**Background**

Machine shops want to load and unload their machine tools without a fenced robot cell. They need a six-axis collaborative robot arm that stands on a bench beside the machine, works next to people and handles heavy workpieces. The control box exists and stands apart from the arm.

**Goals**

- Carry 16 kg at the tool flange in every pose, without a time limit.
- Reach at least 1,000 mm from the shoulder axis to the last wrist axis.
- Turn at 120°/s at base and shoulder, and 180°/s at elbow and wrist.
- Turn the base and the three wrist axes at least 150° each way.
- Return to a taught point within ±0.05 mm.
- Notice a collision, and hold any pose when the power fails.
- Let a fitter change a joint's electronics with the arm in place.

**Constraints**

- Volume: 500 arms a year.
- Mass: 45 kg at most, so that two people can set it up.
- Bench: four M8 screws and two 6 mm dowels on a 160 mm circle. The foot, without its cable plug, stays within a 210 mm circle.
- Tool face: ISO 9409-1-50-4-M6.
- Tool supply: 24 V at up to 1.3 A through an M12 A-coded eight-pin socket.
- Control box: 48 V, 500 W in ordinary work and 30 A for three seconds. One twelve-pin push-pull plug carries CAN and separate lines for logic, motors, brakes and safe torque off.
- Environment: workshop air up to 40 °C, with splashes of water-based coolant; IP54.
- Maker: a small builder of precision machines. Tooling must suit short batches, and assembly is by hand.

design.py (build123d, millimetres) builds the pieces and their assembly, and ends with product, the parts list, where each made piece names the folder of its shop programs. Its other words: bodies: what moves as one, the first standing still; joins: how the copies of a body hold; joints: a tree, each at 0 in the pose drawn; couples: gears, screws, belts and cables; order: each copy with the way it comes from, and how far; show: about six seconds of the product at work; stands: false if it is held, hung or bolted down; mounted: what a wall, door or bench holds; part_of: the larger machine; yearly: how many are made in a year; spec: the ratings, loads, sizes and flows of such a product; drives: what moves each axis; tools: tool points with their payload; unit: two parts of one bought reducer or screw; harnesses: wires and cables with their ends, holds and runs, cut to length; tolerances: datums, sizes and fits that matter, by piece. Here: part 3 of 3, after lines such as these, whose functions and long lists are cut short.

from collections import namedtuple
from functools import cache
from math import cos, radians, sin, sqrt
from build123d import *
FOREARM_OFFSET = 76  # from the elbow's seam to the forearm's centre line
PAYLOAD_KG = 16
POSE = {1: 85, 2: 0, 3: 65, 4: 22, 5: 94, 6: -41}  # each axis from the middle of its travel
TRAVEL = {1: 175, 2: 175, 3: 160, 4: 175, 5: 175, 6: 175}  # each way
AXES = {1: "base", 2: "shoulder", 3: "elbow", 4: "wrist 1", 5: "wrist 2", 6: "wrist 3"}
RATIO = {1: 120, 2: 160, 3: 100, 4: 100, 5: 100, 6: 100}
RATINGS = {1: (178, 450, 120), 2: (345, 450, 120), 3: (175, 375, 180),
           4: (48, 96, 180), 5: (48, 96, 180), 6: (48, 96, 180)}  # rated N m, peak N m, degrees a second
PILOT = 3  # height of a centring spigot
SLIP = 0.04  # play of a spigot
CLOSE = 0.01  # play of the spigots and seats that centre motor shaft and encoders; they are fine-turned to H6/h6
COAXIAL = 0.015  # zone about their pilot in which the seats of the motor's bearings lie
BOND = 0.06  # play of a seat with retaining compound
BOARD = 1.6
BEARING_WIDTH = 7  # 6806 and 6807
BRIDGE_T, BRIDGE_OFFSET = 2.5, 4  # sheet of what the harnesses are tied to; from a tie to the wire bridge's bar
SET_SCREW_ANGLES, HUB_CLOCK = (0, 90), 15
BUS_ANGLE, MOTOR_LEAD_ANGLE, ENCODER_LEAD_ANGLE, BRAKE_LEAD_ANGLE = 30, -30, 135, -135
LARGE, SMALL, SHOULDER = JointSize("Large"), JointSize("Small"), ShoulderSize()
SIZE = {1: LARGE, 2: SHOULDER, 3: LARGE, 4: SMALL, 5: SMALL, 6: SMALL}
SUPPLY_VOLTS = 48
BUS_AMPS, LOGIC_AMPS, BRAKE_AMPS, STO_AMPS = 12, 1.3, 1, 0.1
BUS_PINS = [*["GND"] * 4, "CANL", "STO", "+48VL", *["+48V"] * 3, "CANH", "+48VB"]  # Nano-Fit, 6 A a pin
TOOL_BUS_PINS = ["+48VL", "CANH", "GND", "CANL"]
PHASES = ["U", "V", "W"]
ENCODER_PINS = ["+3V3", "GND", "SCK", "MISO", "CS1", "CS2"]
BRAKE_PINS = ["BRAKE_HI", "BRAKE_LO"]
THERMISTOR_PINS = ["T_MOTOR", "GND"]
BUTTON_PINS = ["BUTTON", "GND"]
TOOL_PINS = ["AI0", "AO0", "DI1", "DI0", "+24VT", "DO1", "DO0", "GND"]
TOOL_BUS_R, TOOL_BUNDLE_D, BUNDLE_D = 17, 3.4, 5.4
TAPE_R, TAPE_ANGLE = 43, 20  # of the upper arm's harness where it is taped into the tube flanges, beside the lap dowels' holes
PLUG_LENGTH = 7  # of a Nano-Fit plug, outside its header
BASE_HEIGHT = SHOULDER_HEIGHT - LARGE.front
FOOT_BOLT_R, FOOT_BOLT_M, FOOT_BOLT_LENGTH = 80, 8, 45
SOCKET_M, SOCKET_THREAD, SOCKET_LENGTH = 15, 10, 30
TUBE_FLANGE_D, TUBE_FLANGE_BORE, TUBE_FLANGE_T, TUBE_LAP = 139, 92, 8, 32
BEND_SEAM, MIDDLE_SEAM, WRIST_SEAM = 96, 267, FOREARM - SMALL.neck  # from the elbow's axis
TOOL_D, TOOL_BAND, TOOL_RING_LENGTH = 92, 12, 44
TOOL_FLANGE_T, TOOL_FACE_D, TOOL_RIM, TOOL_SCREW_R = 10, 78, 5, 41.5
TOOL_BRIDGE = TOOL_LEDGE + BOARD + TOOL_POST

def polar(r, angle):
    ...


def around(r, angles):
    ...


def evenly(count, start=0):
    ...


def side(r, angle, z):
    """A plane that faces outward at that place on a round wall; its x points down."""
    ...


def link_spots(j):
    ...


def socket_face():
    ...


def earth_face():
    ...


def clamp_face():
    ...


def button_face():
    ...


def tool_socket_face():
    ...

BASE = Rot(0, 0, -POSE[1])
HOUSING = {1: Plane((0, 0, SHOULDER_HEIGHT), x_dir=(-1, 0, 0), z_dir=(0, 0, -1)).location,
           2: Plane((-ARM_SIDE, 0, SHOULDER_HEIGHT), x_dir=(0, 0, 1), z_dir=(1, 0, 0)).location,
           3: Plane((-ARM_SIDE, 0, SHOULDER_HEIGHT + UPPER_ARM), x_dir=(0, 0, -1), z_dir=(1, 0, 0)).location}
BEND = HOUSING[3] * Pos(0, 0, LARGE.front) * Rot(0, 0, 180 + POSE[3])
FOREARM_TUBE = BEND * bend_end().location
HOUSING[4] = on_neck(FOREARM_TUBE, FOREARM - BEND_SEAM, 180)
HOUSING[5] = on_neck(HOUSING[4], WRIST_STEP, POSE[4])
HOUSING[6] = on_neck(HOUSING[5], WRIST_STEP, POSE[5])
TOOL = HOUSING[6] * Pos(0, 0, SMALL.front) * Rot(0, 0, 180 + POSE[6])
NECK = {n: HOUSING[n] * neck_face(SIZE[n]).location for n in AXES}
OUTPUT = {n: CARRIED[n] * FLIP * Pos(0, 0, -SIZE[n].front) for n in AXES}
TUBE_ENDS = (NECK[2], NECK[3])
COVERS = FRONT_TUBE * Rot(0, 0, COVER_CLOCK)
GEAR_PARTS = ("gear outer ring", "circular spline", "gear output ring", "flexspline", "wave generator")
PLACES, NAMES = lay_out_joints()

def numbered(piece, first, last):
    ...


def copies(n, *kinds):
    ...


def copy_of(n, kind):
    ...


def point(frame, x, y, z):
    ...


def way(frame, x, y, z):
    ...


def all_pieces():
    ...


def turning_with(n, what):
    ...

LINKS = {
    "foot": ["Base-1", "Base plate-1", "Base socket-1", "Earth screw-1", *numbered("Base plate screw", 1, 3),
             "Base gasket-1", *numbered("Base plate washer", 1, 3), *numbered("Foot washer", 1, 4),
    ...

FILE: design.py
def hinges(n):
    """An axis and its rotor. The first two outputs face the base; the others face the tool."""
    inner, outer = list(LINKS)[n - 1:n + 1]
    at, forward = point(HOUSING[n], 0, 0, SIZE[n].seat), way(HOUSING[n], 0, 0, 1)
    return [{"name": AXES[n], "type": "hinge", "on": inner, "moves": outer, "at": at,
             "axis": forward if n > 2 else way(HOUSING[n], 0, 0, -1), "range": [-TRAVEL[n] - POSE[n], TRAVEL[n] - POSE[n]]},
            {"name": f"{AXES[n]} motor", "type": "hinge", "on": inner if n > 2 else outer, "moves": f"{AXES[n]} rotor",
             "at": point(HOUSING[n], 0, 0, SIZE[n].can_floor), "axis": forward}]


def joint_joins(n):
    pairs = [("stator", "motor housing", "glue"), ("rotor", "motor shaft", "glue"), ("wave generator", "motor shaft", "press"),
             ("bearing inner ring", "motor shaft", "press"), ("tube bearing outer ring", "motor shaft", "press"),
             ("motor encoder ring", "motor encoder hub", "glue"), ("output encoder ring", "output encoder hub", "glue"),
             ("wire tube", "output flange", "press"), ("wire bush", "wire tube", "press"), ("flange dowel", "output flange", "press"),
             ("seat dowel", "housing", "press"), ("lip ring", "housing", "glue"),
             ("heat tape", "drive board", "glue"), ("heat block", "heat tape", "glue"), ("gap pad", "heat block", "glue")]
    return [[name, copy_of(n, holder), how] for kind, holder, how in pairs for name in NAMES.get((n, kind), [])]


def put(names, frame, sign, travel):
    """A step of the order: these copies come along the z of frame, from the side of sign."""
    return {"put": names, "from": way(frame, 0, 0, sign), "travel": travel}


def behind(n, *kinds, travel=60):
    return put(copies(n, *kinds), HOUSING[n], -1, travel)


def ahead(n, *kinds, travel=30):
    return put(copies(n, *kinds), HOUSING[n], 1, travel)


def module_steps(n):
    """The module is built on the bench and screwed to what it carries."""
    name, frame = AXES[n], HOUSING[n]
    front_bearing, rear_bearing = map(list, zip(copies(n, "bearing inner ring"), copies(n, "bearing outer ring")))
    link_dowel, gear_dowel = copies(n, "flange dowel")
    motor_screws = [ahead(n, "motor screw", travel=70)] if (n, "motor screw") in NAMES else []

    def hub_screws(which, turned):
        return [put([screw], turned * side(0, HUB_CLOCK + angle, 0).location, 1, 4)
                for screw, angle in zip(copies(n, f"{which} hub screw"), SET_SCREW_ANGLES)]

    return [
        {"group": f"{name} shaft", "steps": [
            {"put": copies(n, "motor shaft")}, behind(n, "rotor"), put(front_bearing, frame, 1, 40),
            behind(n, "tube bearing outer ring", "tube bearing inner ring")]},
        {"group": f"{name} drive", "steps": [
            {"put": copies(n, "motor housing")}, behind(n, "stator", "windings"), behind(n, "wave washer"), put([f"@{name} shaft"], frame, -1, 80),
            behind(n, "bearing plate"), put(rear_bearing, frame, -1, 40), behind(n, "bearing retaining ring"),
            behind(n, "long standoff"), behind(n, "brake magnet", "brake armature", "brake disc"), behind(n, "brake screw"),
            ahead(n, "wave generator"), ahead(n, "generator retaining ring")]},
        {"group": f"{name} output", "steps": [
            {"put": copies(n, "output flange")}, put([link_dowel], frame, 1, 20), put([gear_dowel], frame, -1, 20), behind(n, "wire tube")]},
        # The wire tube's end is gauged from the long standoffs, the ring from the hub's lip and the sensors from the reader's face.
        # The shim that makes up the gap is laid in the hub, which is then pushed home and screwed.
        {"group": f"{name} output encoder", "steps": [
            {"put": copies(n, "output encoder hub")}, behind(n, "output encoder ring"), ahead(n, "encoder shim")]},
        {"group": f"{name} module", "steps": [
            {"put": copies(n, *GEAR_PARTS[:-1])}, put([f"@{name} drive"], frame, -1, 40), behind(n, "tie screw", travel=80), *motor_screws,
            ahead(n, "O-ring"), put([f"@{name} output"], frame, 1, 150), ahead(n, "output screw"),
            behind(n, "motor encoder hub"), behind(n, "motor encoder ring"), *hub_screws("motor", frame),
            put([f"@{name} output encoder"], frame, -1, 60), *hub_screws("output", OUTPUT[n]), behind(n, "wire bush"), behind(n, "encoder reader"),
            put(copies(n, "short standoff")[:3], frame, -1, 20)]},
        put([f"@{name} module"], frame, -1, 30), behind(n, "link screw", travel=160)]


def housing_group(n):
    return {"group": f"{AXES[n]} housing", "steps": [{"put": copies(n, "housing")}, ahead(n, "seat dowel", travel=60), ahead(n, "lip ring")]}


def board_steps(n):
    """With the module in its housing."""
    return [behind(n, "gear screw", travel=150), behind(n, "drive board"), put(copies(n, "short standoff")[3:], HOUSING[n], -1, 40)]


def joint_steps(n, link=None):
    """The housing slides over the module, alone or as a part of its link."""
    link = link or housing_group(n)
    return [*module_steps(n), link, put([f"@{link['group']}"], HOUSING[n], -1, 160), *board_steps(n)]


def lap_steps(k):
    end = TUBE_ENDS[k - 1]
    return [*[put([f"{piece}-{k}"], end, -1, 60) for piece in ("Tube flange", "Tube dowel")],
            put([f"Upper lap dowel-{k}"], end * side(0, 0, 0).location, 1, 15)]


def tube_end_steps(k):
    """Both collars are threaded on the tube before its flanges; each slides home over its screws."""
    end, screws = TUBE_ENDS[k - 1], numbered("Tube screw", (k - 1) * LARGE.bolts + 1, k * LARGE.bolts)
    return [housing_group(k + 1), put([f"@{AXES[k + 1]} housing"], end, -1, 20), *from_the_side(screws, end, link_spots(LARGE), 30),
            {"put": [f"Collar-{k}"], "along": "Upper tube-1"}]


def from_the_side(names, frame, spots, lift):
    """Each copy comes in toward the z of frame, and is then lowered on its spot."""
    return [{"put": [name], "path": [way(frame, 0, 0, lift), way(frame, x, y, 0)]} for name, (x, y) in zip(names, spots)]


def cap_steps(n):
    """Once all plugs are in, the bridge goes over them and the harnesses are tied to it."""
    kinds = "wire bridge", "board screw", "heat tape", "heat block", "gap pad", "cap gasket", "cap", "cap screw"
    return [behind(n, kind) for kind in kinds if (n, kind) in NAMES]


# Each link is bonded, dowelled and cured on its own. Its harness is drawn in while its housings are still empty.
UPPER_LINK = {"group": "upper link", "steps": [{"put": ["Upper tube-1"]}, *lap_steps(1), *lap_steps(2), *tube_end_steps(1), *tube_end_steps(2)]}
FOREARM_LINK = {"group": "forearm link", "steps": [
    {"put": ["Elbow bend-1"]}, *[put([name], FOREARM_TUBE, 1, 40) for name in ("Rear forearm tube-1", "Front forearm tube-1", "Forearm dowel-1")],
    put(numbered("Forearm lap dowel", 1, 2), BEND, -1, 15),
    housing_group(4), put([f"@{AXES[4]} housing"], FOREARM_TUBE, 1, 20),
    *from_the_side(numbered("Forearm screw", 1, 8), NECK[4], link_spots(SMALL), 20),
    *[put(names, COVERS * side(0, 0, 0).location, sign, 60) for names, sign in (
        (["Outer forearm cover-1"], -1), (["Inner forearm cover-1"], 1), (numbered("Forearm cover screw", 1, 4), 1))]]}
ORDER = [
    {"put": ["Base-1"]},
    put(["Base socket-1"], BASE * socket_face().location, 1, 50),
    put(["Earth screw-1"], BASE * earth_face().location, 1, 20),
    put(["Cable clamp-1"], BASE, -1, 20), put(numbered("Cable clamp screw", 1, 2), BASE, -1, 20),
    *joint_steps(1), *joint_steps(2, UPPER_LINK),
    {"group": "outer arm", "steps": [
        {"put": ["Tool ring-1"]},
        put(["Light ring-1"], TOOL, 1, 50), put(["Tool board-1"], TOOL, 1, 50), put(numbered("Tool board screw", 1, 2), TOOL, 1, 50),
        *[put(names, TOOL, 1, 50) for names in (numbered("Tool standoff", 1, 2), ["Tool bridge-1"], numbered("Tool bridge screw", 1, 2))],
        put(["Button body-1", "Button plunger-1"], TOOL * button_face().location, 1, 30),
        put(["Tool socket-1"], TOOL * tool_socket_face().location, 1, 30),
        *joint_steps(6), *joint_steps(5), *joint_steps(4, FOREARM_LINK), *module_steps(3)]},
    put(["@outer arm"], HOUSING[3], 1, 160), *board_steps(3),
    {"group": "tool face", "steps": [{"put": ["Tool flange-1"]}, put(["Tool flange dowel-1"], TOOL, -1, 10)]},
    put(["Tool O-ring-1"], TOOL, 1, 20), put(["@tool face"], TOOL, 1, 20), put(numbered("Tool flange screw", 1, 8), TOOL, 1, 20),
    *[step for n in AXES for step in cap_steps(n)],
    {"group": "bottom", "steps": [
        {"put": ["Base plate-1"]}, put(["Base gasket-1"], BASE, 1, 10), put(numbered("Base plate washer", 1, 3), BASE, 1, 10)]},
    put(["@bottom"], BASE, -1, 20), put(numbered("Base plate screw", 1, 3), BASE, -1, 20),
    *[step for piece in ("Foot washer", "Foot bolt") for step in from_the_side(numbered(piece, 1, 4), BASE, around(FOOT_BOLT_R, evenly(4)), 40)]]

# Electrics. The control box feeds four lines at the base socket; the earth screw bonds the arm to it, and no mains enters the arm.
#   +48VL  1.3 A, 3 A time-lag fuse, ahead of contactor and safety relay: controllers, encoders, CAN and the tool. No stop opens it.
#   +48V   motors only: 12 A without end, 30 A for three seconds, 15 A time-lag fuse; the controller plans its moves within that.
#          Every section, out to the last wrist, has three AWG20 wires and 6 A contacts for it and four for the return, and bears all of that.
#          The braking resistor lies on the arm's side of the contactor, and each drive board clamps the line with a 3 kW suppressor.
#   STO    48 V, 0.1 A, 1 A fuse, through one delayed contact of the safety relay: the only supply of the gate drivers.
#   +48VB  48 V, 1 A, 2 A fuse, through the other delayed contact: the only supply of the brakes.
# A guard (stop category 2): the drives ramp down within their peak torques, in 0.6 s at most, and hold the arm while both encoders of each
# joint watch the standstill. No line opens. The stop button (category 1): the same ramp, the brakes close at rest, and 0.8 s after the
# button the relay opens STO, +48VB and the contactor of +48V, whatever the drives did. Only if a drive fails, a ramp isn't kept or a held
# arm moves do the three open at once (category 0); the brakes then load the shoulder's gear with 550 N m at most, of the 802 that it bears.
# The tool keeps its 24 V and its outputs in all three. STO or +48VB alone closes all brakes and takes the torque off, without firmware,
# and no motor can feed them: the coils are cut within 1 ms, the brakes close in 30 ms, and the gate drivers run out after 50 ms or more.
# A key on the box feeds +48VB without the drives' power; a button under each cap then opens that joint's brake.
# These lines and a CAN pair run from board to board: J1 of a drive board takes the harness from its wire tube, J2 that from its neck.
# Each drive board makes 12 V from STO and 3.3 V, 0.3 A, from +48VL, and serves its motor (J3: 20 A at the shoulder, 15 A at base and
# elbow, 30 A at peak; 5 A at the wrists, 10 A at peak), encoders (J4), brake (J5: 48 V, 0.2 A between two monitored switches, held at
# half that) and winding thermistor (J6).
# The tool board makes 24 V from +48VL, limited to 1.8 A, for the tool socket (J2) and 3.3 V for itself and the light ring, and reads the button (J3).

# One side of a bus harness: its end, the tie next to it, length and way between these, and the way on toward the other side.
Side = namedtuple("Side", "pins end tie lead points")


def socket_of(n, ref):
    return {"board": copy_of(n, "drive board"), "ref": ref}


def bridge_tie(n, y, bundle_d):
    j = SIZE[n]
    return {"tie": copy_of(n, "wire bridge"), "after": copy_of(n, "board screw"),
            "at": point(HOUSING[n], j.tie_x, y, j.bridge + bundle_d / 2), "along": way(HOUSING[n], 1, 0, 0)}


def wired_after(n):
    return copies(n, "short standoff")[-1]


def tube_side(n, *onward):
    """The crimped wires are threaded through the tube, and then latched into their plug."""
    j = SIZE[n]
    return Side(BUS_PINS, {**socket_of(n, "J1"), "after": wired_after(n), "fitted_in_place": True}, bridge_tie(n, 0, TOOL_BUNDLE_D if n == 6 else BUNDLE_D),
                [j.tube_mouth - j.tie_x - PLUG_LENGTH + 0.1], [point(HOUSING[n], 0, 0, z) for z in (j.tube_end + 4, j.gear_face)] + list(onward))


def neck_side(n):
    j = SIZE[n]
    gap = (j.can_d + j.bore_d) / 4
    spots = [(j.post_r + 1, BUS_ANGLE, j.board_front + 2), (gap - 1, BUS_ANGLE - 8, j.plate_back - 12), (gap + 1, 7, -8), (j.neck, 0, 0)]
    if n in (2, 3):  # along the wall of the upper tube
        spots[2:] = [(j.neck, TAPE_ANGLE / 2, -TAPE_R + BUNDLE_D)]
    return Side(BUS_PINS, {**socket_of(n, "J2"), "after": wired_after(n)}, bridge_tie(n, j.lane, BUNDLE_D),
                [j.tie_x - j.neck_mouth - PLUG_LENGTH + 0.1], [point(HOUSING[n], *polar(r, angle), z) for r, angle, z in spots])


def leads(copy, face, depth, r, count):
    """The wires that a socket or button comes with, on a circle on its back."""
    return {"on": copy, "by": "lead", "at": point(face, 0, 0, -depth), "out": way(face, 0, 0, -1),
            "pins": {str(k): point(face, x, y, -depth) for k, (x, y) in enumerate(around(r, evenly(count)), 1)}}


def bus(name, amps, inner, length, outer, after, tapes=(), **cover):
    """Through a joint the fine-stranded wires run loose and slack, so that each twists on its own.
    amps: of the motors behind it. tapes: name and place of each further hold, and the length that follows it."""
    def pairs(net):
        return list(zip(*([k for k, pin in enumerate(s.pins, 1) if pin == net] for s in (inner, outer))))

    sides = {"inner": inner, "outer": outer}
    lines = [("+48V", 20, "red", amps), ("+48VL", 22, "violet", LOGIC_AMPS), ("STO", 24, "orange", STO_AMPS), ("+48VB", 24, "blue", BRAKE_AMPS)]
    lines.append(("GND", 20, "black", sum(load for net, _, _, load in lines if pairs(net))))
    return {"name": f"{name} bus", "after": after,
            "ends": {key: s.end for key, s in sides.items()},
            "holds": {f"{key} tie": s.tie for key, s in sides.items()} | {key: hold for key, hold, _ in tapes},
            "runs": [*[[key, *s.lead, f"{key} tie"] for key, s in sides.items()],
                     {"via": ["inner tie", length, *inner.points, *[item for key, _, on in tapes for item in (key, on)],
                              *outer.points[::-1], "outer tie"], **cover}],
            "wires": [[net, f"inner.{a}", f"outer.{b}", f"AWG{size} PTFE flex {colour}", round(load / len(pairs(net)), 1)]
                      for net, size, colour, load in lines for a, b in pairs(net)],
            "cables": [{"kind": "2x0.14 PTFE twisted pair robot cable", "d": 1.6, "from": "inner", "to": "outer",
                        "cores": [[net, str(a), str(b), colour, 0.05] for net, colour in (("CANH", "yellow"), ("CANL", "green")) for a, b in pairs(net)]}]}


def pigtail(name, unit, length, points, socket, wires, after):
    """The leads of a bought unit, ending in a plug on a board."""
    return {"name": f"{name} leads", "after": after, "ends": {"unit": unit, "plug": socket}, "runs": [["unit", length, *points, "plug"]],
            "wires": [[net, f"unit.{k}", f"plug.{k}", kind, amps] for k, (net, kind, amps) in enumerate(wires, 1)]}


def wire_set(nets, gauge, colours, amps):
    return [(net, f"AWG{gauge} silicone {colour}", amps) for net, colour in zip(nets, colours.split())]


def joint_leads(n):
    j, frame = SIZE[n], HOUSING[n]
    units = (("motor", "windings", polar(j.post_r, MOTOR_LEAD_ANGLE), j.stack_back - 3.5, j.lead_slot / 3.7, "J3",
              wire_set(PHASES, 20 if j is SMALL else 16, "red white black", j.motor_amps)),
             ("encoder", "encoder reader", polar(j.post_r, ENCODER_LEAD_ANGLE), j.reader - BOARD, 1, "J4",
              wire_set(ENCODER_PINS, 28, "red black yellow green blue white", 0.07)),
             ("brake", "brake magnet", polar(j.post_r, BRAKE_LEAD_ANGLE), j.plate_back - 4 * j.brake_leaf - 4, 1.5, "J5",
              wire_set(BRAKE_PINS, 26, "blue blue", 0.2)),
             ("thermistor", "windings", polar(j.post_r + 1.5, MOTOR_LEAD_ANGLE), j.stack_back - 3.5, 1, "J6",
              wire_set(THERMISTOR_PINS, 30, "white white", 0.001)))
    return [pigtail(f"{AXES[n]} {name}",
                    {"on": copy_of(n, kind), "by": "lead", "at": point(frame, x, y, z), "out": way(frame, 0, 0, -1),
                     "row": way(frame, *Vector(-y, x).normalized()), "pitch": round(pitch, 1)},
                    length, [point(frame, x, y, j.board_front)], socket_of(n, ref), wires, copy_of(n, "drive board"))
            for (name, kind, (x, y), z, pitch, ref, wires), length in zip(units, j.lead_lengths)]


BASE_SIDE = Side(BUS_PINS, leads("Base socket-1", BASE * socket_face().location, SOCKET_LENGTH, 2.7, len(BUS_PINS)),
                 {"tie": "Cable clamp-1", "at": point(BASE * clamp_face().location, 0, 0, -BUNDLE_D / 2),
                  "along": way(BASE * clamp_face().location, 1, 0, 0)}, [23.2], [point(BASE, 0, 0, BASE_HEIGHT / 2)])
TOOL_SIDE = Side(TOOL_BUS_PINS, {"board": "Tool board-1", "ref": "J1"},
                 {"tie": "Tool bridge-1", "at": point(TOOL, 0, 0, TOOL_BRIDGE + BRIDGE_T / 2), "along": way(TOOL, 0, 0, 1)},
                 [35, point(TOOL, 0, TOOL_BUS_R / 2, TOOL_RING_LENGTH - 7)], [])
FOREARM_WAY = [point(BEND, 15, 0, FOREARM_OFFSET - 20), *[point(BEND, x, 0, FOREARM_OFFSET) for x in (BEND_SEAM, MIDDLE_SEAM)]]
UPPER_TAPES = [(f"tape {k}", {"by": "tape", "on": f"Tube flange-{k}", "at": point(end, *polar(TAPE_R, TAPE_ANGLE), TUBE_LAP / 2), "along": way(end, 0, 0, 1)}, on)
               for k, end, on in zip((1, 2), TUBE_ENDS, (335, 104))]
HARNESSES = [
    bus("base", BUS_AMPS, BASE_SIDE, 290, tube_side(1), wired_after(1)),
    bus("shoulder", BUS_AMPS, neck_side(1), 288, tube_side(2), wired_after(1)),
    bus("upper arm", BUS_AMPS, neck_side(2), 104, neck_side(3), "Tube screw-24", UPPER_TAPES, cover="braid"),
    bus("forearm", BUS_AMPS, tube_side(3, *FOREARM_WAY), 746, neck_side(4), "Forearm screw-8"),
    bus("wrist 1", 2 * SMALL.motor_amps, tube_side(4), 206, neck_side(5), wired_after(5)),
    bus("wrist 2", SMALL.motor_amps, tube_side(5), 206, neck_side(6), wired_after(6)),
    bus("tool", 0, tube_side(6), 144, TOOL_SIDE, wired_after(6)),
    *[harness for n in AXES for harness in joint_leads(n)],
    pigtail("tool socket", leads("Tool socket-1", TOOL * tool_socket_face().location, 12, 2.7, 8), 24, [], {"board": "Tool board-1", "ref": "J2"},
            wire_set(TOOL_PINS, 26, "white brown green yellow grey pink blue red", 1.5), "Tool socket-1"),
    pigtail("button", leads("Button body-1", TOOL * button_face().location, 16, 2, 2), 21, [], {"board": "Tool board-1", "ref": "J3"},
            wire_set(BUTTON_PINS, 26, "white black", 0.01), "Tool socket-1")]


def on_round(d, z):
    return [0, round(d / 2, 3), z]


def motor_housing_tolerances(j):
    """Bearing seat and stator bore run true to the gear's pilot, and with them the wave generator."""
    pilot = on_round(j.motor_pilot_d, j.gear_back - PILOT / 2)
    land = [{"at": on_round(j.gear_d - SLIP, j.seat - j.ledge_t / 2), "size": "h7"}] if j is SHOULDER else []
    return {"datums": [on_round(j.motor_pilot_d + 4, j.gear_back), pilot],
            "features": [{"at": pilot, "size": "H6"}, *land,
                         {"at": on_round(j.bearing_d, j.can_floor + BEARING_WIDTH / 2), "size": "H6", "position": COAXIAL},
                         {"at": on_round(j.stator_d + BOND, j.stack_back), "size": "H6", "position": COAXIAL}]}


def shoulder_housing_tolerances(j):
    bore = on_round(j.gear_d, j.seat - j.ledge_t / 2)
    return {"datums": [on_round(j.gear_flange_d - 4, j.seat), bore], "features": [{"at": bore, "size": "H8"}]}


def bearing_plate_tolerances(j):
    pilot = on_round(j.stator_d + BOND - CLOSE, (j.can_back + j.plate_front) / 2)
    return {"datums": [on_round(2 * j.post_r, j.can_back), pilot],
            "features": [{"at": pilot, "size": "h6"},
                         {"at": on_round(j.bearing_d, j.rear_bearing + BEARING_WIDTH / 2), "size": "H6", "position": COAXIAL}]}


product = {
    "name": "Six-axis collaborative robot arm, 16 kg",
    "yearly": 500,
    "pieces": all_pieces(),
    "bodies": {**LINKS, **{f"{AXES[n]} rotor": turning_with(n, "rotor") for n in AXES}, "button": ["Button plunger-1"]},
    # All screws and standoffs are set with thread locker, and fixed flange faces with sealant; neither is listed
    "joins": [*[join for n in AXES for join in joint_joins(n)],
              *[[f"Tube flange-{k}", "Upper tube-1", "glue"] for k in (1, 2)],
              *[[f"Tube dowel-{k}", f"Tube flange-{k}", "press"] for k in (1, 2)],
              *[[f"Collar-{k}", "Upper tube-1", "press"] for k in (1, 2)],
              ["Elbow bend-1", "Rear forearm tube-1", "glue"], ["Rear forearm tube-1", "Front forearm tube-1", "glue"],
              *[[f"Upper lap dowel-{k}", f"Tube flange-{k}", "press"] for k in (1, 2)],
              ["Forearm lap dowel-1", "Elbow bend-1", "press"], ["Forearm lap dowel-2", "Front forearm tube-1", "press"],
              ["Forearm dowel-1", "Front forearm tube-1", "press"], ["Tool flange dowel-1", "Tool flange-1", "press"],
              *[[f"{which} forearm cover-1", "Front forearm tube-1", "clamp"] for which in ("Outer", "Inner")],
              ["Light ring-1", "Tool ring-1", "glue"]],
    "joints": [*[hinge for n in AXES for hinge in hinges(n)],
               {"name": "guide button", "type": "slide", "on": "tool end", "moves": "button",
                "at": point(TOOL, *button_face().origin), "axis": way(TOOL, -1, 0, 0), "range": [0, 1]}],
    "couples": [{"follows": f"{AXES[n]} motor", "drive": AXES[n], "ratio": -RATIO[n],
                 "between": copies(n, "wave generator", "flexspline"), "unit": True} for n in AXES],
    "drives": [{"joint": AXES[n], "by": copies(n, "stator", "rotor"), "rated": rated, "peak": peak, "speed": speed, "brake": True}
               for n, (rated, peak, speed) in RATINGS.items()],
    "tools": [{"on": "Tool flange-1", "at": point(TOOL, 0, 0, TOOL_RING_LENGTH + TOOL_FLANGE_T), "payload_kg": PAYLOAD_KG}],
    "order": ORDER,
    "harnesses": HARNESSES,
    "tolerances": {"Shoulder housing": shoulder_housing_tolerances(SHOULDER), "Shoulder motor housing": motor_housing_tolerances(SHOULDER),
                   **{f"{j.name} motor housing": motor_housing_tolerances(j) for j in (LARGE, SMALL)},
                   **{f"{j.name} bearing plate": bearing_plate_tolerances(j) for j in (LARGE, SMALL)}},
    "show": [{"move": dict(zip(AXES.values(), angles)), "seconds": seconds} for angles, seconds in (
        ((30, -8, 52, 13, -4, 60), 1.2), ((30, 18, 43, -22, -4, 60), 1.1), ((-150, 22, 47, 40, -40, -60), 2),
        ((-150, -8, 17, 68, -70, -120), 1.2), ((0, 0, 0, 0, 0, 0), 1.8))],
    "stands": False,
    "mounted": ["Base-1"],
    "part_of": "machine tending cell",
    "spec": {"grams": 40000, "volts": SUPPLY_VOLTS, "watts": 500, "ip": 54, "mates": [["Tool flange-1", "PCD 50"], ["Base-1", "PCD 160"]]},
}
